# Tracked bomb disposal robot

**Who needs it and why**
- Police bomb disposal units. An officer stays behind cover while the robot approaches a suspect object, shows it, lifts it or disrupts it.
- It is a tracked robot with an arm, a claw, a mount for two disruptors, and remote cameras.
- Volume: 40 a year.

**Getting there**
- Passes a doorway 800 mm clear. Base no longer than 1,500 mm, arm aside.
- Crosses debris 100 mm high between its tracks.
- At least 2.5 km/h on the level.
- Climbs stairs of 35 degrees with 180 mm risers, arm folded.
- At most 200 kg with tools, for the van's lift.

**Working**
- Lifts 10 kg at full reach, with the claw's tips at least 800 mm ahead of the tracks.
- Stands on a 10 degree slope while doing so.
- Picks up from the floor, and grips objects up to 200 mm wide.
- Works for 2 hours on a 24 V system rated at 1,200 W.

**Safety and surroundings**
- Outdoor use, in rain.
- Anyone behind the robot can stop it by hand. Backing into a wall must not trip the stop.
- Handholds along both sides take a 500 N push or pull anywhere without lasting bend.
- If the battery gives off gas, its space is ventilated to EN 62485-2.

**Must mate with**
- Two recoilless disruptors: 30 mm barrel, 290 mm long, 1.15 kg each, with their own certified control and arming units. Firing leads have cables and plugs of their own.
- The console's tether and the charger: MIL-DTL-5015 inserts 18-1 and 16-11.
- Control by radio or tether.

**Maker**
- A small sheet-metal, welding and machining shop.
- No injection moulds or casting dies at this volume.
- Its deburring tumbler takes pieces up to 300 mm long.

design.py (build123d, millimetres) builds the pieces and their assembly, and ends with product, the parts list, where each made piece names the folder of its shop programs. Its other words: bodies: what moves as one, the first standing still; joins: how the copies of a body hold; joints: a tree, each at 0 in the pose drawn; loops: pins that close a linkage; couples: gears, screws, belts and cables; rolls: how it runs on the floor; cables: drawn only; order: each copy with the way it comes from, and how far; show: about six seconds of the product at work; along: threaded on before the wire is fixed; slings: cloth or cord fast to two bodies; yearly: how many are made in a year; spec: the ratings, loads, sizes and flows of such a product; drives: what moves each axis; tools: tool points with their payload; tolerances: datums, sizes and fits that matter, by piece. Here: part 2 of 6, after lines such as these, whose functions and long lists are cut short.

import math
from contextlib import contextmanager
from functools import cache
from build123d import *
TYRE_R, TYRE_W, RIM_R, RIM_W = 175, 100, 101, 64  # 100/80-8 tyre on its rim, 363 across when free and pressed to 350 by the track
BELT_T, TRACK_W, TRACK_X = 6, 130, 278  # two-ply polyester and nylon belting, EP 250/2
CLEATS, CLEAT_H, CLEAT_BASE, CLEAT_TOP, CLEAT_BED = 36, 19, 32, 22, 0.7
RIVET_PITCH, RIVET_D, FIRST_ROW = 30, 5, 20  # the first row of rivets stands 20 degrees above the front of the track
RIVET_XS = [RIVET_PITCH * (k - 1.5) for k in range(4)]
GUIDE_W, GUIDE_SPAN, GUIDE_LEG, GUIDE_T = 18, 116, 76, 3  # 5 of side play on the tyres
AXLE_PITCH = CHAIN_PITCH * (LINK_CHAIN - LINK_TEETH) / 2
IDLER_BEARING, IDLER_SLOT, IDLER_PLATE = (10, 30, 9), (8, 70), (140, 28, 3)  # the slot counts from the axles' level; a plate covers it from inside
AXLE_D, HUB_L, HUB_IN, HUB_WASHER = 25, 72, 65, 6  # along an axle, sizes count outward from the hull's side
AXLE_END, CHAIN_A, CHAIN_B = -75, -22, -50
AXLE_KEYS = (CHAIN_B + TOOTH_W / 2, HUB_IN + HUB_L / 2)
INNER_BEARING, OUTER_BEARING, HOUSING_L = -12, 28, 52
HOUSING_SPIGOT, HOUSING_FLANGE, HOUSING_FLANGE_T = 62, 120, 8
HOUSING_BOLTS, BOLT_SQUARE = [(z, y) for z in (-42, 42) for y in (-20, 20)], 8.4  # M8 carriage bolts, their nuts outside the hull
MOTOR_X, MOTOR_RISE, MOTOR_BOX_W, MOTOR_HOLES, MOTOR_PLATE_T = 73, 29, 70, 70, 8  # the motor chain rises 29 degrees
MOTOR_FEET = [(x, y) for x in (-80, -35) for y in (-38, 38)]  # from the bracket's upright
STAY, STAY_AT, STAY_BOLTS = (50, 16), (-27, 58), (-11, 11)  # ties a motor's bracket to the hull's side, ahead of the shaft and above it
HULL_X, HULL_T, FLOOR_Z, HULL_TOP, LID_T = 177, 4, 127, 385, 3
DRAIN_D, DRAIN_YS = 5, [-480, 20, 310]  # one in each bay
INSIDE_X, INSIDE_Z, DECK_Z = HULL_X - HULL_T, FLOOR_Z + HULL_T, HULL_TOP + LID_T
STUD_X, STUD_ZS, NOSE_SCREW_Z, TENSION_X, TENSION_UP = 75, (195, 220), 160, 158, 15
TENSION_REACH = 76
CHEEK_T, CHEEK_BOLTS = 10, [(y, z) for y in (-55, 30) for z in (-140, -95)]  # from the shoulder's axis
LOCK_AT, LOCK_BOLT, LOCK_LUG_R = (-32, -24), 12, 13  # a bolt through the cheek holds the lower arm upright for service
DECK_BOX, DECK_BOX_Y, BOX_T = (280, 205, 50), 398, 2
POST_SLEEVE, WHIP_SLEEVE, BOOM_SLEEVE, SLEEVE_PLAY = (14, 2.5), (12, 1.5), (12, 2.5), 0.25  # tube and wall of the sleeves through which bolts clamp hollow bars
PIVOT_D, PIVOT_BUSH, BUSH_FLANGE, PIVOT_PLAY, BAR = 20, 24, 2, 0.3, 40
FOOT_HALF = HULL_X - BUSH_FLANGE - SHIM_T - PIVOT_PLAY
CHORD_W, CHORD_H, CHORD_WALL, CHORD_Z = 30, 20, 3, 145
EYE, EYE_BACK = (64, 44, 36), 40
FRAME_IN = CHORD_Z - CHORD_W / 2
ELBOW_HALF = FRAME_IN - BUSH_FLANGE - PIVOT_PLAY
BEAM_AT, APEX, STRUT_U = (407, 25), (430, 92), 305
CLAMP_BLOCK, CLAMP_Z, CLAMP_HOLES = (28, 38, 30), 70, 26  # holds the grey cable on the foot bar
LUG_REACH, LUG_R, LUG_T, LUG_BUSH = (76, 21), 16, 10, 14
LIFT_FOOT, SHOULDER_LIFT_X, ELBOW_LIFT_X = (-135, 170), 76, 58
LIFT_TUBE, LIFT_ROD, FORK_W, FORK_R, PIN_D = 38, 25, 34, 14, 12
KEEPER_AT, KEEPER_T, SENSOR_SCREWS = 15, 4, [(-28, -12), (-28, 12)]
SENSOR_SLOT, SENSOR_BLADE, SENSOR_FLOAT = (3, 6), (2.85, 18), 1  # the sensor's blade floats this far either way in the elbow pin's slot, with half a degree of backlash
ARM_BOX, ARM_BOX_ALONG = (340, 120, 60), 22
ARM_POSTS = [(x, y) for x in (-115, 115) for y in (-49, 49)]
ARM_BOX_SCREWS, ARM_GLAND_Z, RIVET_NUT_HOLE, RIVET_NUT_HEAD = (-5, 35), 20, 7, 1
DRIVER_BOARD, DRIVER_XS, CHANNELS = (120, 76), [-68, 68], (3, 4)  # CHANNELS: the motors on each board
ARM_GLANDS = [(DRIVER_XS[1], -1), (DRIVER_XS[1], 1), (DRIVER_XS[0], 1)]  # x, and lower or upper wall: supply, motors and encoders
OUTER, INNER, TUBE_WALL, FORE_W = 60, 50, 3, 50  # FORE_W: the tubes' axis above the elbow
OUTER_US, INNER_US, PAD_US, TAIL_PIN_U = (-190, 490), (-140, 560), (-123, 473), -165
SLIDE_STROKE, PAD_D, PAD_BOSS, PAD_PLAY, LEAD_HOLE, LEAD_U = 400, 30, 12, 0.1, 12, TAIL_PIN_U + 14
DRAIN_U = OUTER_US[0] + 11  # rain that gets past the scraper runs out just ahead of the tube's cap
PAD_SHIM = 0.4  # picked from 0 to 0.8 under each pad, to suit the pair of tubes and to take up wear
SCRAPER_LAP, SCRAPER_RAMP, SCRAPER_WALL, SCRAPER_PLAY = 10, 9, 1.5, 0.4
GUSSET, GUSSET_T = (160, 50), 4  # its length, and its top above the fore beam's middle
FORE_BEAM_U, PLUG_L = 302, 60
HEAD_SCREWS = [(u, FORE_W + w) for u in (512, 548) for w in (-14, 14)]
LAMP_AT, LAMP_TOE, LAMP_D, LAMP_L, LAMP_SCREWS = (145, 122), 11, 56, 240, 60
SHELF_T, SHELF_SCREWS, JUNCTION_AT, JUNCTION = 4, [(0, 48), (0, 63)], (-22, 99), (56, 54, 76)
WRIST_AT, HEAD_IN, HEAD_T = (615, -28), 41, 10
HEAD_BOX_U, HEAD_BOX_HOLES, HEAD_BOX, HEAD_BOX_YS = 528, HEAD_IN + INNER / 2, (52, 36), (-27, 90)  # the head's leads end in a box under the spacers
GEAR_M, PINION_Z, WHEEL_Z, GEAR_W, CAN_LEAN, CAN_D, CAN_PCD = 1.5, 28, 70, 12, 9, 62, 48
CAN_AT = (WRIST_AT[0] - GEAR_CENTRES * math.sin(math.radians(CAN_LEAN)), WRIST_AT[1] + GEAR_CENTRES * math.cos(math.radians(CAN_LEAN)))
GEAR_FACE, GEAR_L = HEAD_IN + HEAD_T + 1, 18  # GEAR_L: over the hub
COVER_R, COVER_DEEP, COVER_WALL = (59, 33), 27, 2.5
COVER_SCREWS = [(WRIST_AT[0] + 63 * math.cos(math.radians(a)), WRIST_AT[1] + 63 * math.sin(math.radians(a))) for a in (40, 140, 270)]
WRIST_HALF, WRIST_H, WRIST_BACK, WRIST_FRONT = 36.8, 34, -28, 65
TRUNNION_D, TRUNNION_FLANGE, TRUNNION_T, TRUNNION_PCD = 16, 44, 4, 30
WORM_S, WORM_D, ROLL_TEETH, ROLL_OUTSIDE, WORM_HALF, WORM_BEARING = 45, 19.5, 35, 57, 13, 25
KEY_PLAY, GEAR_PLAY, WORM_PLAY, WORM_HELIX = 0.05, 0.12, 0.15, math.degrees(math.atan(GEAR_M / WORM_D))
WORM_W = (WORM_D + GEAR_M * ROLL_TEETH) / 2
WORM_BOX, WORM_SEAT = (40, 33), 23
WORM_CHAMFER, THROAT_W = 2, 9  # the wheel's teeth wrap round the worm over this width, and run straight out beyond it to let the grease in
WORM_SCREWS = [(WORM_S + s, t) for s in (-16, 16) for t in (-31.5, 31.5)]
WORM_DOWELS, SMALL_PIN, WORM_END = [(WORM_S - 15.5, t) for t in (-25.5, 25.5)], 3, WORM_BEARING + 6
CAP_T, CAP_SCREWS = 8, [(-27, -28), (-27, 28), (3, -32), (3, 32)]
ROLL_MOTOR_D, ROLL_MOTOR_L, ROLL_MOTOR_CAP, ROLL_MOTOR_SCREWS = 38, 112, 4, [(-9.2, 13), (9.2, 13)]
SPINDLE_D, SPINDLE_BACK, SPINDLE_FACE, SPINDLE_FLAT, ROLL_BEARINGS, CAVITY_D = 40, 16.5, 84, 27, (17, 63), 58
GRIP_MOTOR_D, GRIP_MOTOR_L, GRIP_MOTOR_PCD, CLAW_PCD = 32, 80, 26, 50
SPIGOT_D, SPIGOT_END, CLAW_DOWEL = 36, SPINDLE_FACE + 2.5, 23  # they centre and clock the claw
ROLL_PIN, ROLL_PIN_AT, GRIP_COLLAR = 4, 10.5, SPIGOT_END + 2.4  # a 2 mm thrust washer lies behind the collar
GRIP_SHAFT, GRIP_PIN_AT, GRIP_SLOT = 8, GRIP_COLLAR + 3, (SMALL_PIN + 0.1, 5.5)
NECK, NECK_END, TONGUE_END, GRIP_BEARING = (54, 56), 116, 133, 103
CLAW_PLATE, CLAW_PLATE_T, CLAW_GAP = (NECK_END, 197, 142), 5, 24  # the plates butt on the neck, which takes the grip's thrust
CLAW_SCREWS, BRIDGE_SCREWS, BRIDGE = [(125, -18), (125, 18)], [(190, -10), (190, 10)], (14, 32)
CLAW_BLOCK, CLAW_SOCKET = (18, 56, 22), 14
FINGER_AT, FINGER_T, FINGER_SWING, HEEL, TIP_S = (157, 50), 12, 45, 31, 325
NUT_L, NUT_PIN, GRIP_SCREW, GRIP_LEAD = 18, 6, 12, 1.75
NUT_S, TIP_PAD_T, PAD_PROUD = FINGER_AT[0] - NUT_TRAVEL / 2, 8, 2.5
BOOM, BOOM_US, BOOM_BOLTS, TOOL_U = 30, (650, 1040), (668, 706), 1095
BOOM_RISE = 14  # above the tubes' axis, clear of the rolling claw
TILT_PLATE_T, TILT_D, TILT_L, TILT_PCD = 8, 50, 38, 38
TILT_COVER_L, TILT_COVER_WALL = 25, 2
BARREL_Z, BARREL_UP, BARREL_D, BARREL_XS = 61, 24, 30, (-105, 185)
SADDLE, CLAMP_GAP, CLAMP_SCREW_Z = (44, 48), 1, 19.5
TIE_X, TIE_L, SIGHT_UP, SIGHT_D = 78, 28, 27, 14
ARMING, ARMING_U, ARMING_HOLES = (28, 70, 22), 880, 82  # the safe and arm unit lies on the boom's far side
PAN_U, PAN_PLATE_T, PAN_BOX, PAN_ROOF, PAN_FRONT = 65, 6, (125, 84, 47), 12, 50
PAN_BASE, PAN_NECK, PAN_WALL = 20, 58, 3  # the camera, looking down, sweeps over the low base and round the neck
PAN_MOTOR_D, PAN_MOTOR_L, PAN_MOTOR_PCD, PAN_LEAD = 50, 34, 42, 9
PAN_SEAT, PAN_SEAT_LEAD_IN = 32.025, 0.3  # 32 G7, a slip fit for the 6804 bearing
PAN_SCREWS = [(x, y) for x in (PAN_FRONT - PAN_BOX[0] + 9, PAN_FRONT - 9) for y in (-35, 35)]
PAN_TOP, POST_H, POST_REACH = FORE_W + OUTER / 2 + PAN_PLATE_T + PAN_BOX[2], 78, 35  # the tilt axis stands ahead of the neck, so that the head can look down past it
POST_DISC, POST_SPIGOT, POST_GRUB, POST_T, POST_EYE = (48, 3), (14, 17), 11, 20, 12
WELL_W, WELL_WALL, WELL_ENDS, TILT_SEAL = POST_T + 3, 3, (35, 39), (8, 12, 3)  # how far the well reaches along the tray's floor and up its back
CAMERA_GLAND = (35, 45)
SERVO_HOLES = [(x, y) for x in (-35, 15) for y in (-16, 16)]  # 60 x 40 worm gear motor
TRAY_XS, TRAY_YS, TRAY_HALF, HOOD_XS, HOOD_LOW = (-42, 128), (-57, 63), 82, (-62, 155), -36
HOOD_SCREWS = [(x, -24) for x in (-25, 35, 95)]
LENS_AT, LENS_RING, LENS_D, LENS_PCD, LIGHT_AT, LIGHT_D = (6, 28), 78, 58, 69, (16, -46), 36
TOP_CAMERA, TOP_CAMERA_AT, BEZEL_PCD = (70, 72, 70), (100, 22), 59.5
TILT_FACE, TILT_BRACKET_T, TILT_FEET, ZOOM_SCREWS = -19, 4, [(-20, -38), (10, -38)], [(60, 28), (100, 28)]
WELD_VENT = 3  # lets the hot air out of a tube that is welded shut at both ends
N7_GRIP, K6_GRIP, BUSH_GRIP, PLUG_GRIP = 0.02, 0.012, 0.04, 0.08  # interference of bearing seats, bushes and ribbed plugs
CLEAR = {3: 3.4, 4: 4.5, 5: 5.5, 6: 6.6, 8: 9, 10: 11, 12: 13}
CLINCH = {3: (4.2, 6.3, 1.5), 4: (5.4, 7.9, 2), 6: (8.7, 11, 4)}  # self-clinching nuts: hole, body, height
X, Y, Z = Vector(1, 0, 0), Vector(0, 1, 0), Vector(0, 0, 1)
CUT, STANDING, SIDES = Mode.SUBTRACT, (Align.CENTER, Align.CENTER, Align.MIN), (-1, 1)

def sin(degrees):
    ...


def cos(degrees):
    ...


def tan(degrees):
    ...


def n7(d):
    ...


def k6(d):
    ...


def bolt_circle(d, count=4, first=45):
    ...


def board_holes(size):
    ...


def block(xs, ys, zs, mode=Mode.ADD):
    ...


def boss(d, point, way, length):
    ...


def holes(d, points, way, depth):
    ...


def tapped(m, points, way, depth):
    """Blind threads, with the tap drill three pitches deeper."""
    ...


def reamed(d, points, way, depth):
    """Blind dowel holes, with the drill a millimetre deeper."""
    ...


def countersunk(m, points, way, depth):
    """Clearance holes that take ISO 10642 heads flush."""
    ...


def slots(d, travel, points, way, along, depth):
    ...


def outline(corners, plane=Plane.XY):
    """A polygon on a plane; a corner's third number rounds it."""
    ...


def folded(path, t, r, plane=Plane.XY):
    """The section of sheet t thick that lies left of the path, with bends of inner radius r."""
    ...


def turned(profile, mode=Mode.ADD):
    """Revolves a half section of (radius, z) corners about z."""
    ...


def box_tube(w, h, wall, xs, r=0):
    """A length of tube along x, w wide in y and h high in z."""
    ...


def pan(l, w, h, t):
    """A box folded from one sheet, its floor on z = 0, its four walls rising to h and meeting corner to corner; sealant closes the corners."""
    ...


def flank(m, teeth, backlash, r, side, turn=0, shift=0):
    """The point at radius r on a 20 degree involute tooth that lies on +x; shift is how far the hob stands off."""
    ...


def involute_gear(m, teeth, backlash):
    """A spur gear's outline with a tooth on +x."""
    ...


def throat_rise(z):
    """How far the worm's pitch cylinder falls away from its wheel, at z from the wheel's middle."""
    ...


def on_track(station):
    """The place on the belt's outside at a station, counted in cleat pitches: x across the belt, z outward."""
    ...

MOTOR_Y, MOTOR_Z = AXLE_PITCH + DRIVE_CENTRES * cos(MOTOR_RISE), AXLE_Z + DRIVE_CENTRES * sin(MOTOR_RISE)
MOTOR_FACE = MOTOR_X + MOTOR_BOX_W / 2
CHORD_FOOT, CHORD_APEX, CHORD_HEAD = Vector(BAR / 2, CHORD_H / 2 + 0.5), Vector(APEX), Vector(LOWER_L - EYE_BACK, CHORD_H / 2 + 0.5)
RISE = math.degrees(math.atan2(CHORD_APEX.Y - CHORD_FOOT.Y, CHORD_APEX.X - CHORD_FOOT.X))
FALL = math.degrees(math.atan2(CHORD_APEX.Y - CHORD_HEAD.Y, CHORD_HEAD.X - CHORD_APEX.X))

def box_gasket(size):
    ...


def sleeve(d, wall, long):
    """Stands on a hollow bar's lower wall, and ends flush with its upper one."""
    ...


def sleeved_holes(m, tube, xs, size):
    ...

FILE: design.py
def make_stub_axle():
    """Bearing seats 25 k6, sprocket and wheel seats 25 g6 with DIN 6885 keyways, M16 for the wheel nut."""
    r, seat, groove, collar, nose = AXLE_D / 2 - 0.01, k6(AXLE_D) / 2, 11.95, OUTER_BEARING + 15, HUB_IN + HUB_L - 6
    with BuildPart() as axle:
        turned([(0, AXLE_END), (r - 1, AXLE_END), (r, AXLE_END + 1), (r, INNER_BEARING - 1.3), (groove, INNER_BEARING - 1.3), (groove, INNER_BEARING), (seat, INNER_BEARING), (seat, collar), (15.5, collar), (16, collar + 0.5),
                (16, HUB_IN - 0.5), (15.5, HUB_IN), (r, HUB_IN), (r, nose - 1), (r - 1, nose), (6.5, nose), (6.5, nose + 4), (8, nose + 5.5), (8, nose + 29.5), (6.5, nose + 31), (0, nose + 31)])
        slots(8, 50 - 8, [(AXLE_D / 2, 0, z) for z in AXLE_KEYS], -X, Z, 4)
    return axle.part


def make_tension_bracket():
    """Lies under the two forward bolts of a front housing; the origin is the axle, x runs forward."""
    with BuildPart() as bracket:
        extrude(folded([(6, 0), (TENSION_REACH, 0), (TENSION_REACH, 30)], 3, 3, Plane.XZ), amount=53, both=True)
        holes(HOUSING_SPIGOT + 2, [(0, 0)], Z, 3)
        with Locations(*[(b, a) for a, b in HOUSING_BOLTS if b > 0]):
            Box(BOLT_SQUARE, BOLT_SQUARE, 3, align=STANDING, mode=CUT)
        holes(CLEAR[8], [(TENSION_REACH, s * TENSION_UP, INSIDE_X - TENSION_X) for s in SIDES], -X, 3)
    return bracket.part


def make_idler_plate():
    """Spreads the idler's load over the hull's side, and covers the slot wherever the idler stands."""
    with BuildPart() as plate:
        with BuildSketch():
            RectangleRounded(*IDLER_PLATE[:2], 4)
        extrude(amount=IDLER_PLATE[2])
        holes(CLEAR[10], [(0, 0)], Z, IDLER_PLATE[2])
    return plate.part


def make_motor_bracket():
    """The origin lies on the floor under the gearbox's face."""
    rise, t = MOTOR_Z - INSIDE_Z, MOTOR_PLATE_T
    with BuildPart() as bracket:
        extrude(folded([(-95, 0), (t, 0), (t, rise + STAY_AT[1] + STAY[1] / 2 + 4)], t, 12, Plane.XZ), amount=52, both=True)
        holes(8, MOTOR_FEET, Z, t)
        holes(42, [(0, 0, rise)], X, t)
        holes(44, [(0, 0, 64)], X, t)
        holes(CLEAR[8], [(0, a * MOTOR_HOLES / 2, rise + b * MOTOR_HOLES / 2) for a in SIDES for b in SIDES], X, t)
    return bracket.part


def make_motor_stay():
    """Takes the chain's pull into the hull's side, on which z = 0 lies."""
    with BuildPart() as stay:
        Box(*STAY, INSIDE_X - MOTOR_FACE - MOTOR_PLATE_T, align=STANDING)
        tapped(8, [(x, 0) for x in STAY_BOLTS], Z, 18)
    return stay.part


def make_track_belt():
    with BuildPart() as belt:
        with BuildSketch(Plane.YZ):
            SlotCenterToCenter(2 * AXLE_PITCH, 2 * (TYRE_R + BELT_T))
            SlotCenterToCenter(2 * AXLE_PITCH, 2 * TYRE_R, mode=CUT)
        extrude(amount=TRACK_W / 2, both=True)
        with Locations(*[on_track(k) * Pos(x, 0, -BELT_T / 2) for k in range(CLEATS) for x in RIVET_XS]):
            Cylinder(RIVET_D / 2 + 0.1, BELT_T + 1, mode=CUT)
    return belt.part


def make_cleat():
    with BuildPart() as cleat:
        extrude(outline([(-CLEAT_BASE / 2, -CLEAT_BED), (CLEAT_BASE / 2, -CLEAT_BED), (CLEAT_TOP / 2, CLEAT_H, 6), (-CLEAT_TOP / 2, CLEAT_H, 6)], Plane.YZ), amount=TRACK_W / 2, both=True)
    return cleat.part


def make_track_guide():
    """A strip across the belt's inside, with a finger each side of the tyres."""
    half = GUIDE_SPAN / 2
    with BuildPart() as guide:
        extrude(folded([(half, -GUIDE_LEG), (half, 0), (-half, 0), (-half, -GUIDE_LEG)], GUIDE_T, GUIDE_T, Plane.XZ), amount=GUIDE_W / 2, both=True)
        fillet(guide.edges().filter_by(Axis.X).group_by(Axis.Z)[0], 4)
        holes(RIVET_D + 0.2, [(x, 0) for x in RIVET_XS], -Z, GUIDE_T)
    return guide.part


# ======== Lower arm
def make_foot_bar():
    """Square bar, reamed 24 H7 at both ends for the bushes."""
    with BuildPart() as bar:
        block((-BAR / 2, BAR / 2), (-BAR / 2, BAR / 2), (-FOOT_HALF, FOOT_HALF))
        holes(PIVOT_BUSH, [(0, 0, -FOOT_HALF)], Z, 2 * FOOT_HALF)
        tapped(5, [(BAR / 2, s * CLAMP_HOLES / 2, CLAMP_Z) for s in SIDES], -X, 9)
    return bar.part


def make_lock_lug():
    """On the foot bar's end; its hole meets the cheek's when the arm stands upright."""
    (y, x), h, r = LOCK_AT, BAR / 2, LOCK_LUG_R
    with BuildPart() as lug:
        extrude(outline([(16, -h), (-h, -h), (-h, 8), (-h - 6, 8), (x - r, -h, 10), (x - r, y - r, r - 0.5), (-10, y - r, 10), (16, -h - 6)]), amount=LUG_T)
        holes(CLEAR[LOCK_BOLT], [(x, y)], Z, LUG_T)
    return lug.part


def make_elbow_bar():
    """The elbow pin is locked in it by a set screw, so that it turns the angle sensor."""
    with BuildPart() as bar:
        block((-BAR / 2, BAR / 2), (-BAR / 2, BAR / 2), (-ELBOW_HALF, ELBOW_HALF))
        holes(PIVOT_D, [(0, 0, -ELBOW_HALF)], Z, 2 * ELBOW_HALF)
        holes(5, [(u, BAR / 2, t) for u, t in SHELF_SCREWS], -Y, BAR / 2)
        holes(8, [(0, -BAR / 2, 0)], Y, BAR / 2)
    return bar.part


def mitred(length, start, end, deep=CHORD_H):
    """A length of the frame's tube, its ends cut at these angles."""
    h = deep / 2
    with BuildPart() as tube:
        box_tube(deep, CHORD_W, CHORD_WALL, (-h, length + h))
        extrude(outline([(-h * tan(start), -h), (length - h * tan(end), -h), (length + h * tan(end), h), (h * tan(start), h)]), amount=CHORD_W, both=True, mode=Mode.INTERSECT)
    return tube.part


def make_front_chord():
    """Vents into the long strut."""
    with BuildPart() as chord:
        add(mitred(CHORD_HEAD.X - CHORD_FOOT.X, 0, 0))
        holes(WELD_VENT, [(BEAM_AT[0] - CHORD_FOOT.X, CHORD_H / 2, 0)], -Y, CHORD_WALL)
    return chord.part


def make_lower_chord():
    """Both struts vent into it, and on through the mitre to the upper chord's rivet nut holes."""
    with BuildPart() as chord:
        add(mitred((CHORD_APEX - CHORD_FOOT).length, RISE, (RISE + FALL) / 2))
        holes(WELD_VENT, [((u - CHORD_FOOT.X) / cos(RISE) - CHORD_H / 2 * tan(RISE), -CHORD_H / 2, 0) for u in (STRUT_U, BEAM_AT[0])], Y, CHORD_WALL)
    return chord.part


def make_upper_chord():
    with BuildPart() as chord:
        add(mitred((CHORD_HEAD - CHORD_APEX).length, -(RISE + FALL) / 2, -FALL))
        holes(RIVET_NUT_HOLE, [(ARM_BOX_ALONG + x, CHORD_H / 2, 0) for x in ARM_BOX_SCREWS], -Y, CHORD_WALL)
    return chord.part


def strut_length(u):
    return CHORD_FOOT.Y + (u - CHORD_FOOT.X) * tan(RISE) - CHORD_H / 2 / cos(RISE)


def make_long_strut():
    return mitred(strut_length(BEAM_AT[0]), 0, -RISE, BAR)


def make_short_strut():
    return mitred(strut_length(STRUT_U), 0, -RISE)


def make_cross_beam():
    with BuildPart() as beam:
        box_tube(BAR, BAR, 4, (-FRAME_IN, FRAME_IN))
        holes(WELD_VENT, [(0, 0)], -Z, BAR / 2)
    return beam.part


def make_actuator_lug():
    """Sits on a corner of a 40 square beam whose middle is the origin."""
    (x, y), h = LUG_REACH, BAR / 2
    with BuildPart() as lug:
        extrude(outline([(h, -12), (h + 6, -12), (h + 14, y - LUG_R, 10), (x + LUG_R, y - LUG_R, LUG_R - 1), (x + LUG_R, y + LUG_R, LUG_R - 1), (10, h + 26, 10), (3 - h, h + 8), (3 - h, h), (h, h)]), amount=LUG_T)
        holes(LUG_BUSH, [LUG_REACH], Z, LUG_T)
    return lug.part


def make_elbow_eye():
    with BuildPart() as eye:
        block((-EYE_BACK, EYE[0] - EYE_BACK), (-EYE[1] / 2, EYE[1] / 2), (-EYE[2] / 2, EYE[2] / 2))
        holes(PIVOT_BUSH, [(0, 0, -EYE[2] / 2)], Z, EYE[2])
        tapped(4, [(*p, EYE[2] / 2) for p in SENSOR_SCREWS], -Z, 10)
    return eye.part


def make_shoulder_pin():
    """20 f7; the keeper plate lies in the groove at its +z end."""
    r, half = PIVOT_D / 2 - 0.02, HULL_X + CHEEK_T
    with BuildPart() as pin:
        turned([(0, -half - 1), (r - 1, -half - 1), (r, -half), (r, half), (7.5, half), (7.5, half + KEEPER_T + 0.2), (r, half + KEEPER_T + 0.2), (r, half + 8), (r - 1, half + 9), (0, half + 9)])
    return pin.part


def make_elbow_pin():
    """20 f7, with a flat for the set screw, and a slot across its end for the sensor's blade."""
    r, half = PIVOT_D / 2 - 0.02, FRAME_IN + EYE[2] - SENSOR_FLOAT
    with BuildPart() as pin:
        turned([(0, -half), (r - 1, -half), (r, 1 - half), (r, half - 1), (r - 1, half), (0, half)])
        block((8.5, r), (-r, r), (-5, 5), CUT)
        block((-r, r), [s * SENSOR_SLOT[0] / 2 for s in SIDES], (half - SENSOR_SLOT[1], half), CUT)
    return pin.part


def make_keeper():
    with BuildPart() as keeper:
        with BuildSketch():
            RectangleRounded(34, 2 * (KEEPER_AT - 7.7), 2)
        extrude(amount=KEEPER_T)
        holes(CLEAR[5], [(s * 10, 0) for s in SIDES], Z, KEEPER_T)
    return keeper.part


def clevis_pin(grip):
    """Headed, with the groove of a DIN 6799 clip of size 9."""
    r, end = PIN_D / 2 - 0.02, -grip - 0.2
    with BuildPart() as pin:
        turned([(0, 3), (8.2, 3), (9, 2.2), (9, 0), (r, 0), (r, end), (4.5, end), (4.5, end - 1.15), (r, end - 1.15), (r, end - 2.7), (r - 0.8, end - 3.5), (0, end - 3.5)])
    return pin.part


def make_clevis_pin():
    return clevis_pin(FORK_W)


def make_tail_pin():
    return clevis_pin(OUTER)


def make_arm_box_base():
    with BuildPart() as base:
        with BuildSketch():
            RectangleRounded(*ARM_BOX[:2], 2)
        extrude(amount=LID_T)
        holes(CLEAR[5], [(s * CHORD_Z, y) for s in SIDES for y in ARM_BOX_SCREWS], Z, LID_T)
        holes(CLEAR[4], ARM_POSTS, Z, LID_T)
        holes(4.2, [(x + a, b) for x in DRIVER_XS for a, b in board_holes(DRIVER_BOARD)], Z, LID_T)
    return base.part


def make_arm_box():
    """The cover of the driver box, open toward +z."""
    with BuildPart() as box:
        pan(*ARM_BOX, BOX_T)
        holes(CLEAR[4], ARM_POSTS, Z, BOX_T)
        for x, s in ARM_GLANDS:
            holes(20.2, [(x, -s * ARM_BOX[1] / 2, ARM_GLAND_Z)], s * Y, BOX_T)
    return box.part


# ======== Forearm
def pad_holes(u, size):
    for way in (Y, Z):
        holes(PAD_BOSS, [X * u - way * size / 2], way, size)


def make_outer_tube():
    with BuildPart() as tube:
        box_tube(OUTER, OUTER, TUBE_WALL, OUTER_US)
        pad_holes(PAD_US[1], OUTER)
        holes(PIN_D, [(TAIL_PIN_U, 0, -OUTER / 2)], Z, OUTER)
        holes(LEAD_HOLE, [(LEAD_U, OUTER / 2, 0)], -Y, TUBE_WALL)  # the slide actuator's lead
        holes(DRAIN_D, [(DRAIN_U, -OUTER / 2, 0)], Y, TUBE_WALL)
    return tube.part


def make_inner_tube():
    with BuildPart() as tube:
        box_tube(INNER, INNER, TUBE_WALL, INNER_US)
        pad_holes(PAD_US[0], INNER)
        holes(CLEAR[6], [(u, w - FORE_W, -INNER / 2) for u, w in HEAD_SCREWS], Z, INNER)
    return tube.part


def make_slide_pad():
    """Its boss is pressed into a reamed hole of one tube, its face runs on the other."""
    t, r = (OUTER - INNER) / 2 - TUBE_WALL - PAD_SHIM - PAD_PLAY, (PAD_BOSS + PLUG_GRIP) / 2
    with BuildPart() as pad:
        turned([(0, 0.2 - TUBE_WALL), (r - 0.4, 0.2 - TUBE_WALL), (r, 0.6 - TUBE_WALL), (r, 0), (PAD_D / 2, 0), (PAD_D / 2, t - 0.6), (PAD_D / 2 - 0.6, t), (0, t)])
    return pad.part


def make_scraper():
    """On the outer tube's mouth: wipes the inner tube, and its ramp lifts the coiled lead over the step."""
    seat, lip = OUTER + SCRAPER_PLAY, INNER + 2 * SCRAPER_PLAY
    with BuildPart() as scraper:
        for z, size in ((-SCRAPER_LAP, seat), (SCRAPER_WALL, seat), (SCRAPER_RAMP, lip)):
            with BuildSketch(Plane.XY.offset(z)):
                RectangleRounded(size + 2 * SCRAPER_WALL, size + 2 * SCRAPER_WALL, 2)
        loft(ruled=True)
        for size, top in ((seat, 0), (lip, SCRAPER_RAMP)):
            block((-size / 2, size / 2), (-size / 2, size / 2), (-SCRAPER_LAP, top), CUT)
    return scraper.part


def make_tube_plug():
    """Fills the inner tube's mouth: takes the head's screws and the actuator's rod."""
    h = INNER / 2 - TUBE_WALL - 0.1
    with BuildPart() as plug:
        block((INNER_US[1] - PLUG_L, INNER_US[1]), (-h, h), (-h, h))
        for s in SIDES:
            tapped(6, [(u, w - FORE_W, s * h) for u, w in HEAD_SCREWS], -s * Z, 14)
        tapped(12, [(INNER_US[1] - PLUG_L, 0, 0)], X, 24)
    return plug.part


def make_fore_beam():
    with BuildPart() as beam:
        box_tube(BAR, BAR, 4, (-ELBOW_LIFT_X - 14, ELBOW_LIFT_X + 14))
    return beam.part


def make_beam_gusset():
    """Straddles the fore beam, and spreads its twist along the outer tube's side."""
    (l, top), h = GUSSET, BAR / 2
    half = [(h, h), (h, -h), (h + 14, -h, 4), (l / 2, h + 4, 8), (l / 2, top, 12)]
    with BuildPart() as gusset:
        extrude(outline(half + [(-c[0], *c[1:]) for c in half[::-1]]), amount=GUSSET_T)
    return gusset.part


def make_lamp_shelf():
    """Lies on the elbow bar; x runs forward and y toward the robot's right."""
    with BuildPart() as shelf:
        extrude(outline([(-52, 70, 4), (-18, 70, 4), (-18, 35, 4), (20, 35, 10), (195, 100, 6), (195, 130, 6), (100, 146, 10), (60, 126, 10), (-52, 126, 4)]), amount=SHELF_T)
        holes(CLEAR[5], SHELF_SCREWS, Z, SHELF_T)
        holes(CLEAR[5], [(LAMP_AT[0] + s * LAMP_SCREWS / 2 * cos(LAMP_TOE), LAMP_AT[1] - s * LAMP_SCREWS / 2 * sin(LAMP_TOE)) for s in SIDES], Z, SHELF_T)
        holes(CLEAR[4], [(JUNCTION_AT[0] - 16, JUNCTION_AT[1] + s * 16) for s in SIDES], Z, SHELF_T)
    return shelf.part


# ======== Wrist
def make_head_spacer():
    with BuildPart() as spacer:
        block((INNER_US[1] - PLUG_L, INNER_US[1]), (FORE_W - INNER / 2, FORE_W + INNER / 2), (0, HEAD_IN - INNER / 2))
        holes(CLEAR[6], HEAD_SCREWS, Z, HEAD_IN - INNER / 2)
        tapped(4, [(HEAD_BOX_U, FORE_W - INNER / 2, (HEAD_IN - INNER / 2) / 2)], Y, 10)
    return spacer.part


def make_near_cheek():
    """On the robot's right: the pitch motor's can passes through it."""
    (u, w), back = WRIST_AT, INNER_US[1] - PLUG_L
    with BuildPart() as cheek:
        extrude(outline([(back, FORE_W + 25, 5), (back, FORE_W - 25, 5), (565, FORE_W - 25, 10), (u - 24, w - 22, 20), (u + 20, w - 22, 20), (u + 20, 10, 20), (643, 30, 20), (643, 83, 36), (575, 83, 20), (562, FORE_W + 25, 20)]), amount=HEAD_T)
        holes(CAN_D + 1, [CAN_AT], Z, HEAD_T)
        holes(22, [WRIST_AT], Z, HEAD_T)
        holes(CLEAR[6], HEAD_SCREWS, Z, HEAD_T)
    return cheek.part


def make_far_cheek():
    """On the robot's left: carries pitch motor, gear cover and boom; z = 0 is its outer face."""
    (u, w), back, ear = WRIST_AT, INNER_US[1] - PLUG_L, FORE_W + BOOM_RISE
    with BuildPart() as cheek:
        extrude(outline([(back, FORE_W + 25, 5), (back, FORE_W - 25, 5), (549, 20, 10), (549, w - 72, 58), (u + 62, w - 72, 58), (u + 62, ear - 18, 8), (722, ear - 18, 6), (722, ear + 18, 6), (577, ear + 18, 20), (562, FORE_W + 25, 20)]), amount=HEAD_T)
        holes(22, [WRIST_AT], Z, HEAD_T)
        holes(24, [CAN_AT], Z, HEAD_T)
        holes(CLEAR[6], HEAD_SCREWS + [(x, ear) for x in BOOM_BOLTS], Z, HEAD_T)
        countersunk(4, [(CAN_AT[0] + a, CAN_AT[1] + b) for a, b in bolt_circle(CAN_PCD)], Z, HEAD_T)
        holes(4, COVER_SCREWS, Z, HEAD_T)
    return cheek.part


def make_gear_cover():
    """Open toward +z, where it meets the far cheek."""
    with BuildPart() as cover:
        for less, low, mode in ((0, -COVER_DEEP, Mode.ADD), (COVER_WALL, COVER_WALL - COVER_DEEP, CUT)):
            with BuildSketch(Plane.XY.offset(low)):
                for centre, r in zip((WRIST_AT, CAN_AT), COVER_R):
                    with Locations(centre):
                        Circle(r - less)
                if not less:
                    with Locations(*COVER_SCREWS):
                        Circle(7)
            extrude(amount=-low, mode=mode)
        holes(CLEAR[4], COVER_SCREWS, -Z, COVER_DEEP)
    return cover.part

def spur_gear(teeth, bore, key, key_top):
    """Module 1.5, with a DIN 6885 keyway (D10) under the tooth on +x."""
    with BuildPart() as gear:
        extrude(involute_gear(GEAR_M, teeth, GEAR_PLAY), amount=GEAR_W)
        boss(2 * bore, (0, 0, 0), Z, GEAR_L)
        holes(bore, [(0, 0)], Z, GEAR_L)
        block((0, key_top), [s * (key + KEY_PLAY) / 2 for s in SIDES], (0, GEAR_L), CUT)
        if teeth == WHEEL_Z:
            holes(20, bolt_circle(58, 6, 0), Z, GEAR_W)
    return gear.part


def make_pitch_pinion():
    return spur_gear(PINION_Z, 12, 4, 7.8)


def make_pitch_wheel():
    return spur_gear(WHEEL_Z, TRUNNION_D, 5, 10.3)


def trunnion(length, keyed):
    r = TRUNNION_D / 2 - 0.02
    with BuildPart() as pin:
        turned([(0, -TRUNNION_T), (TRUNNION_FLANGE / 2 - 0.5, -TRUNNION_T), (TRUNNION_FLANGE / 2 - 0.02, 0.5 - TRUNNION_T), (TRUNNION_FLANGE / 2 - 0.02, 0), (r, 0), (r, length - 0.6), (r - 0.6, length), (0, length)])
        countersunk(5, bolt_circle(TRUNNION_PCD), -Z, TRUNNION_T)
        if keyed:
            tapped(5, [(0, 0, length)], -Z, 12)
            slots(5, 2 * GEAR_L - 5, [(TRUNNION_D / 2, 0, length)], -X, Z, 3)
    return pin.part


def make_plain_trunnion():
    return trunnion(HEAD_IN + HEAD_T + 1 - WRIST_HALF, False)


def make_keyed_trunnion():
    return trunnion(GEAR_FACE + GEAR_L - WRIST_HALF, True)


def make_wrist_body():
    """Bored along the claw's axis for the roll spindle; the worm housing sits on its step."""
    h, step = WRIST_H, WORM_S - WORM_BOX[0] / 2
    with BuildPart() as body:
        extrude(outline([(WRIST_BACK, -23), (-13, -h), (WRIST_FRONT, -h), (WRIST_FRONT, WORM_SEAT), (step, WORM_SEAT), (step, h), (-13, h), (WRIST_BACK, 23)]), amount=WRIST_HALF, both=True)
        for d, back in ((CAVITY_D, ROLL_BEARINGS[0] + 7), (n7(52), ROLL_BEARINGS[0]), (48, SPINDLE_BACK - 1), (36, -6), (23, WRIST_BACK)):
            holes(d, [(WRIST_FRONT, 0, 0)], -X, WRIST_FRONT - back)
        for s in SIDES:
            holes(TRUNNION_FLANGE, [(0, 0, s * WRIST_HALF)], -s * Z, TRUNNION_T)
            tapped(5, [(a, b, s * (WRIST_HALF - TRUNNION_T)) for a, b in bolt_circle(TRUNNION_PCD)], -s * Z, 10)
        tapped(4, [(s, WORM_SEAT, t) for s, t in WORM_SCREWS], -Y, 8)
        reamed(SMALL_PIN, [(s, WORM_SEAT, t) for s, t in WORM_DOWELS], -Y, 4)
        tapped(4, [(WRIST_FRONT, w, t) for w, t in CAP_SCREWS], -X, 10)
        tapped(3, [(WRIST_BACK, 0, s * 17) for s in SIDES], X, 7)
    return body.part


def make_roll_cap():
    """Holds the front 6808 bearing in 52 N7; x is the claw's y, y its z."""
    with BuildPart() as cap:
        extrude(outline([(-WRIST_H, -WRIST_HALF, 3), (WRIST_H, -WRIST_HALF, 14), (WRIST_H, WRIST_HALF, 14), (-WRIST_H, WRIST_HALF, 3)]), amount=CAP_T)
        boss(CAVITY_D - 0.04, (0, 0, 0), -Z, WRIST_FRONT - ROLL_BEARINGS[1])
        holes(n7(52), [(0, 0, ROLL_BEARINGS[1] - WRIST_FRONT)], Z, 7)
        holes(48, [(0, 0)], Z, CAP_T)
        countersunk(4, [(*p, CAP_T) for p in CAP_SCREWS], -Z, CAP_T)
    return cap.part


def make_worm_housing():
    """The origin lies on the worm's axis; two 7901 angular contact bearings in 24 N7 take its thrust. The mesh is packed with synthetic gear grease."""
    (l, h), low = WORM_BOX, WORM_SEAT - WORM_W
    with BuildPart() as housing:
        block((-l / 2, l / 2), (low, low + h), (-WRIST_HALF, WRIST_HALF))
        holes(n7(24), [(0, 0, WRIST_HALF)], -Z, WRIST_HALF + WORM_END)
        holes(21, [(0, 0, -WORM_END)], -Z, 1)  # clears the inner ring
        extrude(outline([(-9, -24, 4.5), (l / 2, -24), (l / 2, 24), (-9, 24, 4.5)], Plane.XZ.offset(-low)), amount=-10, mode=CUT)  # room for the wheel and its hub
        holes(CLEAR[4], [(s - WORM_S, low, t) for s, t in WORM_SCREWS], Y, h)
        reamed(SMALL_PIN, [(s - WORM_S, low, t) for s, t in WORM_DOWELS], Y, 5)
        holes(CLEAR[4], [(*p, -WRIST_HALF) for p in ROLL_MOTOR_SCREWS], Z, 2 * WRIST_HALF)
        holes(8, [(*p, -WRIST_HALF) for p in ROLL_MOTOR_SCREWS], Z, 2.2)
    return housing.part


def worm_blank():
    """The half section that the thread is cut into."""
    tip, neck = WORM_D / 2 + GEAR_M, WORM_D / 2 - 1.25 * GEAR_M - 0.2
    return [(0, -WORM_HALF), (neck, -WORM_HALF), (tip, WORM_CHAMFER - WORM_HALF), (tip, WORM_HALF - WORM_CHAMFER), (neck, WORM_HALF), (0, WORM_HALF)]


def make_worm():
    """Single start, right hand, module 1.5, its thread hardened and polished; bored for the motor's shaft."""
    lead, tip, root, seat = math.pi * GEAR_M, WORM_D / 2 + GEAR_M, WORM_D / 2 - 1.25 * GEAR_M, k6(12) / 2
    with BuildPart() as worm:
        turned([(0, -WORM_END), (5.5, -WORM_END), (seat, 0.5 - WORM_END), (seat, -WORM_BEARING), (8.8, -WORM_BEARING), (8.8, -WORM_HALF - 7), (root - 0.2, -WORM_HALF - 7), (root - 0.2, -WORM_HALF), (tip, -WORM_HALF),
                (tip, WORM_HALF), (root - 0.2, WORM_HALF), (root - 0.2, WORM_HALF + 5), (8.8, WORM_HALF + 5), (8.8, WORM_BEARING), (seat, WORM_BEARING), (seat, WORM_END - 0.5), (5.5, WORM_END), (0, WORM_END)])
        gap = [(r, side * (lead / 4 + 0.06 + (r - WORM_D / 2) * tan(20))) for r, side in ((root, -1), (tip + 0.2, -1), (tip + 0.2, 1), (root, 1))]
        groove = sweep(outline(gap, Plane.XZ), Edge.make_helix(lead, lead, WORM_D / 2), is_frenet=True, mode=Mode.PRIVATE)
        with BuildPart(mode=Mode.PRIVATE) as thread:
            turned(worm_blank())
            for k in range(-4, 4):
                add(groove.moved(Pos(0, 0, k * lead)), mode=CUT)
        Cylinder(tip + 1, 2 * WORM_HALF, mode=CUT)
        add(thread.part)
        holes(8, [(0, 0, WORM_END)], -Z, 14)
        holes(4, [(0, 0, WORM_BEARING - 3.5)], X, 9)
    return worm.part


def gap_section(z):
    rise, turn = throat_rise(min(abs(z), THROAT_W / 2)), math.degrees(z * tan(WORM_HELIX) / (GEAR_M * ROLL_TEETH / 2))
    root, rim = GEAR_M * (ROLL_TEETH / 2 - 1.25) + rise, ROLL_OUTSIDE / 2 + 0.3
    near, far = [[flank(GEAR_M, ROLL_TEETH, WORM_PLAY, r, side, turn + more, rise) for r in (root, (root + rim) / 2, rim)] for side, more in ((1, 0), (-1, 360 / ROLL_TEETH))]
    with BuildSketch(Plane.XY.offset(z)) as section:
        with BuildLine():
            ThreePointArc(*near)
            Line(near[-1], far[-1])
            ThreePointArc(*far[::-1])
            Line(far[0], near[0])
        make_face()
    return section.sketch


def worm_gap():
    """A tooth gap of the roll wheel, as a hob of the worm's size leaves it: deepest in the middle, and wrapped round the worm."""
    with BuildPart(mode=Mode.PRIVATE) as gap:
        loft([gap_section(k * THROAT_W / 4) for k in range(-2, 3)])
        for s in SIDES:
            loft([gap_section(s * THROAT_W / 2), gap_section(s * (GEAR_W + 1) / 2)])
    return gap.part


def roll_blank():
    """The roll wheel before it is hobbed, with its throat turned."""
    back, front, bore, half, rim = ROLL_BEARINGS[0] + 7 - WORM_S, ROLL_BEARINGS[1] - 1.85 - WORM_S, SPINDLE_D / 2 + 0.02, GEAR_W / 2, ROLL_OUTSIDE / 2
    with BuildPart() as blank:
        turned([(bore, back), (22, back), (22, -half), (rim, -half), (rim, half), (24.8, half), (24.8, front), (bore, front)])
        Torus(WORM_W + GEAR_M, WORM_D / 2, mode=CUT)
        holes(ROLL_PIN, [(-25, 0, ROLL_PIN_AT)], X, 50)
    return blank.part


def make_roll_wheel():
    """Throated bronze worm wheel; the origin lies in the middle of its teeth, the hub's pinned end toward +z."""
    gap = worm_gap()
    with BuildPart() as wheel:
        add(roll_blank())
        with PolarLocations(0, ROLL_TEETH):
            add(gap, mode=CUT)
    return wheel.part


def make_roll_spindle():
    """Hollow for the grip motor; bearing seats 40 k6; claw flange with a spigot, a dowel and four M6 on a 50 circle."""
    r, clip, shoulder, spigot = k6(SPINDLE_D) / 2, ROLL_BEARINGS[1], ROLL_BEARINGS[1] + 7, SPIGOT_D / 2 - 0.02
    with BuildPart() as spindle:
        turned([(16.5, SPINDLE_BACK), (r - 0.4, SPINDLE_BACK), (r, SPINDLE_BACK + 0.4), (r, clip - 1.85), (18.75, clip - 1.85), (18.75, clip), (r, clip), (r, shoulder), (21.8, shoulder), (21.8, SPINDLE_FACE - 10), (31, SPINDLE_FACE - 10),
                (31, SPINDLE_FACE - 0.5), (30.5, SPINDLE_FACE), (spigot, SPINDLE_FACE), (spigot, SPIGOT_END - 0.4), (spigot - 0.4, SPIGOT_END), (8, SPIGOT_END), (8, GRIP_MOTOR_L), (16.5, GRIP_MOTOR_L)])
        for s in SIDES:  # flats, which let a driver past to the cap's screws
            block((-31, 31), (s * SPINDLE_FLAT, s * 31), (SPINDLE_FACE - 10, SPINDLE_FACE), CUT)
        holes(ROLL_PIN, [(-r, 0, WORM_S + ROLL_PIN_AT)], X, 2 * r)
        holes(6, [(a, b, SPINDLE_FACE) for a, b in bolt_circle(CLAW_PCD)], -Z, 10)
        reamed(ROLL_PIN, [(CLAW_DOWEL, 0, SPINDLE_FACE)], -Z, 5)
        countersunk(3, [(a, b, SPIGOT_END) for a, b in bolt_circle(GRIP_MOTOR_PCD, 4, 0)], -Z, SPIGOT_END - GRIP_MOTOR_L)
    return spindle.part


# ======== Claw
def make_claw_neck():
    h, w = NECK[0] / 2, NECK[1] / 2
    with BuildPart() as neck:
        block((SPINDLE_FACE, NECK_END), (-h, h), (-w, w))
        block((NECK_END, TONGUE_END), (-CLAW_GAP / 2, CLAW_GAP / 2), (-w, w))
        holes(n7(32), [(SPINDLE_FACE, 0, 0)], X, GRIP_BEARING + 10 - SPINDLE_FACE)  # 7201 angular contact bearing
        holes(SPIGOT_D, [(SPINDLE_FACE, 0, 0)], X, SPIGOT_END + 0.5 - SPINDLE_FACE)
        reamed(ROLL_PIN, [(SPINDLE_FACE, CLAW_DOWEL, 0)], X, 4)
        holes(19.5, [(SPINDLE_FACE, 0, 0)], X, GRIP_BEARING + 11 - SPINDLE_FACE)
        holes(13, [(SPINDLE_FACE, 0, 0)], X, TONGUE_END - SPINDLE_FACE)
        holes(CLEAR[6], [(NECK_END, a, b) for a, b in bolt_circle(CLAW_PCD)], -X, NECK_END - SPINDLE_FACE)
        holes(11, [(NECK_END, a, b) for a, b in bolt_circle(CLAW_PCD)], -X, 6.5)
        holes(5, [(s, -CLAW_GAP / 2, t) for s, t in CLAW_SCREWS], Y, CLAW_GAP)
    return neck.part


def make_claw_plate():
    back, front, wide = CLAW_PLATE
    with BuildPart() as plate:
        extrude(outline([(back, -wide / 2, 2), (front, -wide / 2, 2), (front, wide / 2, 2), (back, wide / 2, 2)]), amount=CLAW_PLATE_T)
        holes(PIN_D, [(FINGER_AT[0], s * FINGER_AT[1]) for s in SIDES], Z, CLAW_PLATE_T)
        holes(CLEAR[5], CLAW_SCREWS, Z, CLAW_PLATE_T)
        countersunk(4, [(*p, CLAW_PLATE_T) for p in BRIDGE_SCREWS], -Z, CLAW_PLATE_T)
    return plate.part


def make_claw_block():
    """On the upper plate; its socket takes a probe or a hook."""
    (l, w, h), s = CLAW_BLOCK, CLAW_SCREWS[0][0]
    with BuildPart() as bar:
        block((s - l / 2, s + l / 2), (-w / 2, w / 2), (0, h))
        holes(CLEAR[5], CLAW_SCREWS, Z, h)
        holes(CLAW_SOCKET, [(s + l / 2, 0, h / 2)], -X, l)
    return bar.part


def make_claw_bridge():
    """Joins the plates' front edges, and steadies the grip screw's tip."""
    s = BRIDGE_SCREWS[0][0]
    with BuildPart() as bridge:
        block((s - BRIDGE[0] / 2, s + BRIDGE[0] / 2), (-BRIDGE[1] / 2, BRIDGE[1] / 2), (-CLAW_GAP / 2, CLAW_GAP / 2))
        holes(4, [(*p, -CLAW_GAP / 2) for p in BRIDGE_SCREWS], Z, CLAW_GAP)
        holes(8.1, [(s - BRIDGE[0] / 2, 0, 0)], X, BRIDGE[0])
    return bridge.part


def make_grip_screw():
    """M12; its collar bears on the 7201 bearing as the claw shuts, on a washer as it opens, and floats on the motor's shaft, whose cross pin lies in its slot."""
    back, seat, end, tip = GRIP_COLLAR, GRIP_BEARING + 10, BRIDGE_SCREWS[0][0] - BRIDGE[0] / 2 - 1, CLAW_PLATE[1] + 1
    with BuildPart() as screw:
        turned([(0, back), (8.5, back), (9, back + 0.5), (9, GRIP_BEARING), (k6(12) / 2, GRIP_BEARING), (k6(12) / 2, seat + 6), (4.8, seat + 6), (4.8, seat + 10), (6, seat + 11.2), (6, end - 1.2), (4.8, end), (4, end), (4, tip - 0.5), (3.5, tip), (0, tip)])
        holes(GRIP_SHAFT + 0.2, [(0, 0, back)], Z, 8)
        block((-9, 9), [s * GRIP_SLOT[0] / 2 for s in SIDES], (back, back + GRIP_SLOT[1]), CUT)
    return screw.part


def make_grip_nut():
    """Runs between the claw plates; each finger's heel lies in one of its forks."""
    h, pin = CLAW_GAP / 2 - 0.15, FINGER_AT[1] - HEEL
    with BuildPart() as nut:
        block((-NUT_L / 2, NUT_L / 2), (-pin - 7, pin + 7), (-h, h))
        for s in SIDES:
            block((-NUT_L / 2, NUT_L / 2), (s * 9, s * (pin + 7)), (-FINGER_T / 2 - 0.2, FINGER_T / 2 + 0.2), CUT)
        holes(GRIP_SCREW, [(-NUT_L / 2, 0, 0)], X, NUT_L)
        holes(NUT_PIN, [(0, s * pin, -h) for s in SIDES], Z, 2 * h)
    return nut.part


HEEL_WAY = Vector(-sin(FINGER_SWING / 2), -cos(FINGER_SWING / 2))
TIP = TIP_S - FINGER_AT[0]


def make_finger():
    """Drawn shut, about its pivot; -y points to the claw's middle."""
    mid, end = 0.2 - FINGER_AT[1], HEEL / cos(FINGER_SWING / 2)
    across = Z.cross(HEEL_WAY) * 7
    heel = [(*tuple(HEEL_WAY * along + across * side)[:2], r) for along, side, r in ((16, -1, 6), (end + 7, -1, 6), (end + 7, 1, 6), (19, 1, 4))]
    with BuildPart() as finger:
        extrude(outline([(-18, 15, 15), *heel, (20, -20, 6), (44, -27, 8), (76, mid + 2, 3), (124, -19, 10), (TIP - 12, mid + PAD_PROUD, 6), (TIP - 2, mid + PAD_PROUD, 6), (TIP - 3, -16, 30), (118, 7, 80), (50, 15, 80)]), amount=FINGER_T / 2, both=True)
        holes(15, [(0, 0, -FINGER_T / 2)], Z, FINGER_T)
        holes(5, [(94, -8, -FINGER_T / 2)], Z, FINGER_T)
        slots(NUT_PIN + 0.1, end - HEEL + 0.6, [HEEL_WAY * ((end + HEEL) / 2) - Z * FINGER_T / 2], Z, HEEL_WAY, FINGER_T)
    return finger.part


def make_finger_bush():
    long = (CLAW_GAP - FINGER_T) / 2 - 0.15
    with BuildPart() as bush:
        turned([(6.01, -5.8), (7.1, -5.8), (7.52, -5.2), (7.52, 0), (11, 0), (11, long), (6.01, long)])
    return bush.part


def make_tip_pad():
    """Stands proud of the finger all along its gripping side."""
    mid = 0.2 - FINGER_AT[1]
    with BuildPart() as pad:
        extrude(outline([(120, 7, 11), (122, -27, 22), (TIP - 18, mid, 20), (TIP, mid, 9), (TIP - 1, -14, 30)]), amount=TIP_PAD_T)
    return pad.part


# ======== Tool mount
def make_boom():
    with BuildPart() as boom:
        box_tube(BOOM, BOOM, TUBE_WALL, BOOM_US)
        sleeved_holes(6, BOOM_SLEEVE, BOOM_BOLTS, BOOM)
        holes(CLEAR[4], [(ARMING_U + s * ARMING_HOLES / 2, 0, -BOOM / 2) for s in SIDES], Z, BOOM)
    return boom.part


def make_boom_sleeve():
    return sleeve(*BOOM_SLEEVE, BOOM - TUBE_WALL)


def make_tilt_plate():
    """The origin is the tilt axis, which lies below the boom's."""
    back, r, low, top = BOOM_US[1] - TOOL_U - 45, TILT_D / 2 + 1, BOOM_RISE - BOOM / 2, BOOM_RISE + BOOM / 2
    with BuildPart() as plate:
        extrude(outline([(back, low, 4), (-52, low, 10), (-22, -r, 10), (r, -r, r - 1), (r, top, r - 1), (back, top, 4)]), amount=TILT_PLATE_T)
        holes(16, [(0, 0)], Z, TILT_PLATE_T)
        holes(CLEAR[4], bolt_circle(TILT_PCD), Z, TILT_PLATE_T)
    return plate.part


def make_tilt_cover():
    """Carries the drum on from the tilt plate to the far saddle."""
    r, t = TILT_D / 2, TILT_COVER_WALL
    with BuildPart() as cover:
        turned([(8, 0), (r, 0), (r, TILT_COVER_L), (r - t, TILT_COVER_L), (r - t, t), (8, t)])
        holes(CLEAR[4], bolt_circle(TILT_PCD), Z, t)
    return cover.part


def make_tool_saddle():
    """The origin lies on the tilt shaft, under the barrel's axis."""
    l, w, top = SADDLE[0] / 2, SADDLE[1] / 2, BARREL_UP - CLAMP_GAP / 2
    with BuildPart() as saddle:
        block((-l, l), (-15, top), (-w, w))
        holes(BARREL_D, [(-l, BARREL_UP, 0)], X, 2 * l)
        holes(12, [(0, 0, -w)], Z, 2 * w)
        holes(6, [(0, -15, 0)], Y, 15)
        tapped(5, [(a * 13, top, b * CLAMP_SCREW_Z) for a in SIDES for b in SIDES], -Y, 12)
    return saddle.part


def make_tool_cap():
    l, w = SADDLE[0] / 2, SADDLE[1] / 2
    with BuildPart() as cap:
        block((-l, l), (CLAMP_GAP / 2, 21), (-w, w))
        holes(BARREL_D, [(-l, 0, 0)], X, 2 * l)
        holes(CLEAR[5], [(a * 13, 0, b * CLAMP_SCREW_Z) for a in SIDES for b in SIDES], Y, 21)
    return cap.part


def make_tie_bar():
    """Lies under both barrels and carries the aiming camera."""
    l, w, top = TIE_L / 2, BARREL_Z + SADDLE[1] / 2, -CLAMP_GAP / 2
    with BuildPart() as bar:
        block((-l, l), (-21, top), (-w, w))
        holes(BARREL_D, [(-l, 0, s * BARREL_Z) for s in SIDES], X, 2 * l)
        tapped(5, [(0, top, a * BARREL_Z + b * CLAMP_SCREW_Z) for a in SIDES for b in SIDES], -Y, 12)
        holes(CLEAR[4], [(0, -21, s * 9) for s in SIDES], Y, 21)
    return bar.part


def make_sight_cap():
    l, w = TIE_L / 2, SADDLE[1] / 2
    corners = [(CLAMP_GAP / 2, -w), (16, -w), (16, -11.5, 3.5), (SIGHT_UP + 12, -10.5, 6), (SIGHT_UP + 12, 10.5, 6), (16, 11.5, 3.5), (16, w), (CLAMP_GAP / 2, w)]
    with BuildPart() as cap:
        extrude(outline(corners, Plane.YZ), amount=l, both=True)
        holes(BARREL_D, [(-l, 0, 0)], X, 2 * l)
        holes(SIGHT_D, [(-l, SIGHT_UP, 0)], X, 2 * l)
        holes(CLEAR[5], [(0, 0, s * CLAMP_SCREW_Z) for s in SIDES], Y, 16)
        holes(4, [(0, SIGHT_UP, 0)], Y, 12)
    return cap.part


# ======== Camera head
def pan_outline(plane=Plane.XY):
    l, w, _ = PAN_BOX
    return outline([(PAN_FRONT - l, -w / 2, 6), (PAN_FRONT, -w / 2, 6), (PAN_FRONT, w / 2, 6), (PAN_FRONT - l, w / 2, 6)], plane)


def make_pan_plate():
    with BuildPart() as plate:
        extrude(pan_outline(), amount=PAN_PLATE_T)
        holes(4, PAN_SCREWS, Z, PAN_PLATE_T)
    return plate.part


def make_pan_box():
    """The origin lies on its neck, in the pan axis; the post's 6804 bearing slides into it, down to a shoulder."""
    l, _, h = PAN_BOX
    back, front = PAN_FRONT - l + PAN_WALL, PAN_FRONT - PAN_WALL
    with BuildPart() as box:
        extrude(pan_outline(Plane.XY.offset(-h)), amount=PAN_BASE)
        boss(PAN_NECK, (0, 0, 0), -Z, h)
        extrude(outline([(back, -28, 9), (front, -28, 9), (front, 28, 9), (back, 28, 9)], Plane.XY.offset(-h)), amount=PAN_BASE - PAN_WALL, mode=CUT)
        holes(PAN_NECK - 2 * PAN_WALL, [(0, 0, -h)], Z, h - PAN_ROOF)
        holes(PAN_SEAT, [(0, 0)], -Z, 7)
        chamfer(box.edges().group_by(Axis.Z)[-1].sort_by(SortBy.RADIUS)[0], PAN_SEAT_LEAD_IN)
        holes(28, [(0, 0)], -Z, PAN_ROOF)
        holes(CLEAR[4], PAN_SCREWS, -Z, h)
        holes(8, PAN_SCREWS, -Z, h - 14)
        countersunk(3, bolt_circle(PAN_MOTOR_PCD), -Z, PAN_ROOF)
        holes(LEAD_HOLE, [(back, 0, PAN_LEAD - h)], -X, PAN_WALL)  # the lead
    return box.part


def make_camera_post():
    """Its disc roofs the bearing; the camera arm is pressed onto its spigot."""
    (d, h), r, top = POST_DISC, (POST_SPIGOT[0] + BUSH_GRIP) / 2, POST_DISC[1] + POST_SPIGOT[1]
    with BuildPart() as post:
        turned([(0, -7), (9.5, -7), (k6(20) / 2, -6.5), (k6(20) / 2, 0), (11.8, 0), (11.8, 1), (d / 2, 1), (d / 2, h), (r, h), (r, top - 0.5), (r - 0.5, top), (0, top)])
        holes(8, [(0, 0, -7)], Z, top + 7)
        holes(CLEAR[5], [(0, 0, POST_GRUB)], X, d / 2)
    return post.part


def make_camera_arm():
    """Leans forward from the post to the tilt shaft; x runs aft."""
    r, low, x, z = POST_EYE, POST_DISC[1], -POST_REACH, POST_H
    with BuildPart() as arm:
        extrude(outline([(r, low), (r, 26, 10), (x + r, z - 12, 10), (x + r, z + r, 9), (x - r, z + r, r - 0.5), (x - r, z - 8, r), (-r, low)], Plane.XZ), amount=POST_T / 2, both=True)
        holes(POST_SPIGOT[0], [(0, 0, low)], Z, POST_SPIGOT[1] + 2)
        holes(8, [(x, -POST_T / 2, z)], Y, POST_T)
        holes(5, [(0, 0, POST_GRUB), (x, 0, z)], X, r)
    return arm.part


def make_camera_well():
    """Bonded over the tray's slot: the camera arm swings in it, outside the sealed room, and only the tilt shaft passes its wall. The origin is the tilt axis."""
    back, low, (front, top), w = TRAY_XS[0] + BOX_T, TRAY_YS[0] + BOX_T, WELL_ENDS, WELL_W / 2
    room = outline([(back - 5, top), (back, top), (13, 14, POST_EYE), (front, low), (front, low - 5), (back - 5, low - 5)])
    inside = outline([(back, top + 10), (front + 10, top + 10), (front + 10, low), (back, low, BOX_T)])
    with BuildPart() as well:
        extrude(offset(room, WELL_WALL, mode=Mode.PRIVATE), amount=w + WELL_WALL, both=True)
        extrude(folded([(back, top + 10), (back, low), (front + 10, low)], BOX_T, BOX_T / 4), amount=w + WELL_WALL + 2, both=True)
        extrude(inside, amount=WELL_W, both=True, mode=Mode.INTERSECT)
        extrude(room, amount=w, both=True, mode=CUT)
        holes(TILT_SEAL[1] + 0.1, [(0, 0)], -Z, WELL_W)
    return well.part


def make_hood_gasket():
    return box_gasket((TRAY_XS[1] - TRAY_XS[0] + 2 * BOX_T, 2 * TRAY_HALF - BOX_T))


def make_camera_tray():
    """Open toward +z; x runs forward from the middle of its floor, y toward the robot's left."""
    l, h, mid = TRAY_XS[1] - TRAY_XS[0], TRAY_YS[1] - TRAY_YS[0], sum(TRAY_XS) / 2
    with BuildPart() as tray:
        pan(l, 2 * TRAY_HALF, h, BOX_T)
        block((-l / 2, WELL_ENDS[0] - mid), (-WELL_W / 2, WELL_W / 2), (0, WELL_ENDS[1] - TRAY_YS[0]), CUT)  # the mouth of the well
        holes(16.2, [(-l / 2, -CAMERA_GLAND[1], CAMERA_GLAND[0] - TRAY_YS[0])], X, BOX_T)  # the lead's gland
        lens = Vector(l / 2, -LENS_AT[1], LENS_AT[0] - TRAY_YS[0])
        holes(LENS_D - 6, [lens], -X, BOX_T)
        holes(CLINCH[3][0], [lens + Vector(0, a, b) for a, b in bolt_circle(LENS_PCD, 3, 90)], -X, BOX_T)
        holes(LIGHT_D - 3.7, [(l / 2, -LIGHT_AT[1], LIGHT_AT[0] - TRAY_YS[0])], -X, BOX_T)
        holes(CLINCH[4][0], [(x - mid, -TRAY_HALF, y - TRAY_YS[0]) for x, y in HOOD_SCREWS], Y, 2 * TRAY_HALF)
        holes(CLEAR[4], [(x - mid, -t) for x, t in TILT_FEET + ZOOM_SCREWS], Z, BOX_T)
    return tray.part


def make_camera_hood():
    half, top = TRAY_HALF, TRAY_YS[1] + BOX_T
    with BuildPart() as hood:
        extrude(folded([(HOOD_LOW, half), (top, half), (top, -half), (HOOD_LOW, -half)], BOX_T, BOX_T, Plane.YZ.offset(HOOD_XS[0])), amount=HOOD_XS[1] - HOOD_XS[0])
        extrude(outline([(HOOD_XS[1], 16), (HOOD_XS[1], HOOD_LOW), (TRAY_XS[1] + 2, HOOD_LOW)]), amount=half + BOX_T, both=True, mode=CUT)
        holes(CLEAR[4], [(x, y, -half - BOX_T) for x, y in HOOD_SCREWS], Z, 2 * (half + BOX_T))
        holes(CLEAR[4], [(TOP_CAMERA_AT[0] + s * 20, top, TOP_CAMERA_AT[1]) for s in SIDES], Y, BOX_T)
        holes(10, [(TOP_CAMERA_AT[0], top, TOP_CAMERA_AT[1])], Y, BOX_T)  # the lead of the top camera, which is bedded in sealant
    return hood.part


def make_lens_ring():
    """Holds the glass and its gasket against the tray."""
    r, bore = LENS_RING / 2, LENS_D / 2
    with BuildPart() as ring:
        turned([(bore + 1.2, 0), (r, 0), (r, 5), (r - 1, 6), (bore + 1, 6), (bore - 1, 4.6), (bore - 1, 3.8), (bore + 1.2, 3.8)])
        holes(CLEAR[3], bolt_circle(LENS_PCD, 3, 90), Z, 6)
    return ring.part


def make_lens_gasket():
    with BuildPart() as gasket:
        boss(LENS_D + 2, (0, 0, 0), Z, 1)
        holes(LENS_D - 5, [(0, 0)], Z, 1)
    return gasket.part


def make_tilt_bracket():
    """Carries the tilt motor; the origin lies on the tilt axis, in the motor's face."""
    low, t = TRAY_YS[0] + BOX_T, TILT_BRACKET_T
    with BuildPart() as bracket:
        extrude(folded([(24, t), (low, t), (low, -28)], t, t, Plane.YZ.offset(-30)), amount=74)
        holes(14, [(0, 0)], Z, t)
        countersunk(4, [(-x, y, t) for x, y in SERVO_HOLES], -Z, t)
        holes(4, [(x, low, z - TILT_FACE) for x, z in TILT_FEET], Y, t)
    return bracket.part


# ======== Standard parts
HEADS = {"ISO4762": {3: (5.5, 3), 4: (7, 4), 5: (8.5, 5), 6: (10, 6)}, "ISO7380": {3: (5.7, 1.65), 4: (7.6, 2.2), 5: (9.5, 2.75), 6: (10.5, 3.3)}, "ISO4017": {8: (13, 5.3), 10: (16, 6.4), 12: (18, 7.5)}}
LOCK_NUTS = {4: (7, 3.2, 5), 5: (8, 4.7, 6.2), 6: (10, 5.2, 7), 8: (13, 6.8, 9.2), 10: (16, 8.4, 11.4), 16: (24, 14.8, 19.6)}  # across flats, thread, overall


def hexagon(flats, z, height, mode=Mode.ADD):
    with BuildSketch(Plane.XY.offset(z)) as section:
        RegularPolygon(flats / 2, 6, major_radius=False)
    extrude(section.sketch, amount=height, mode=mode)
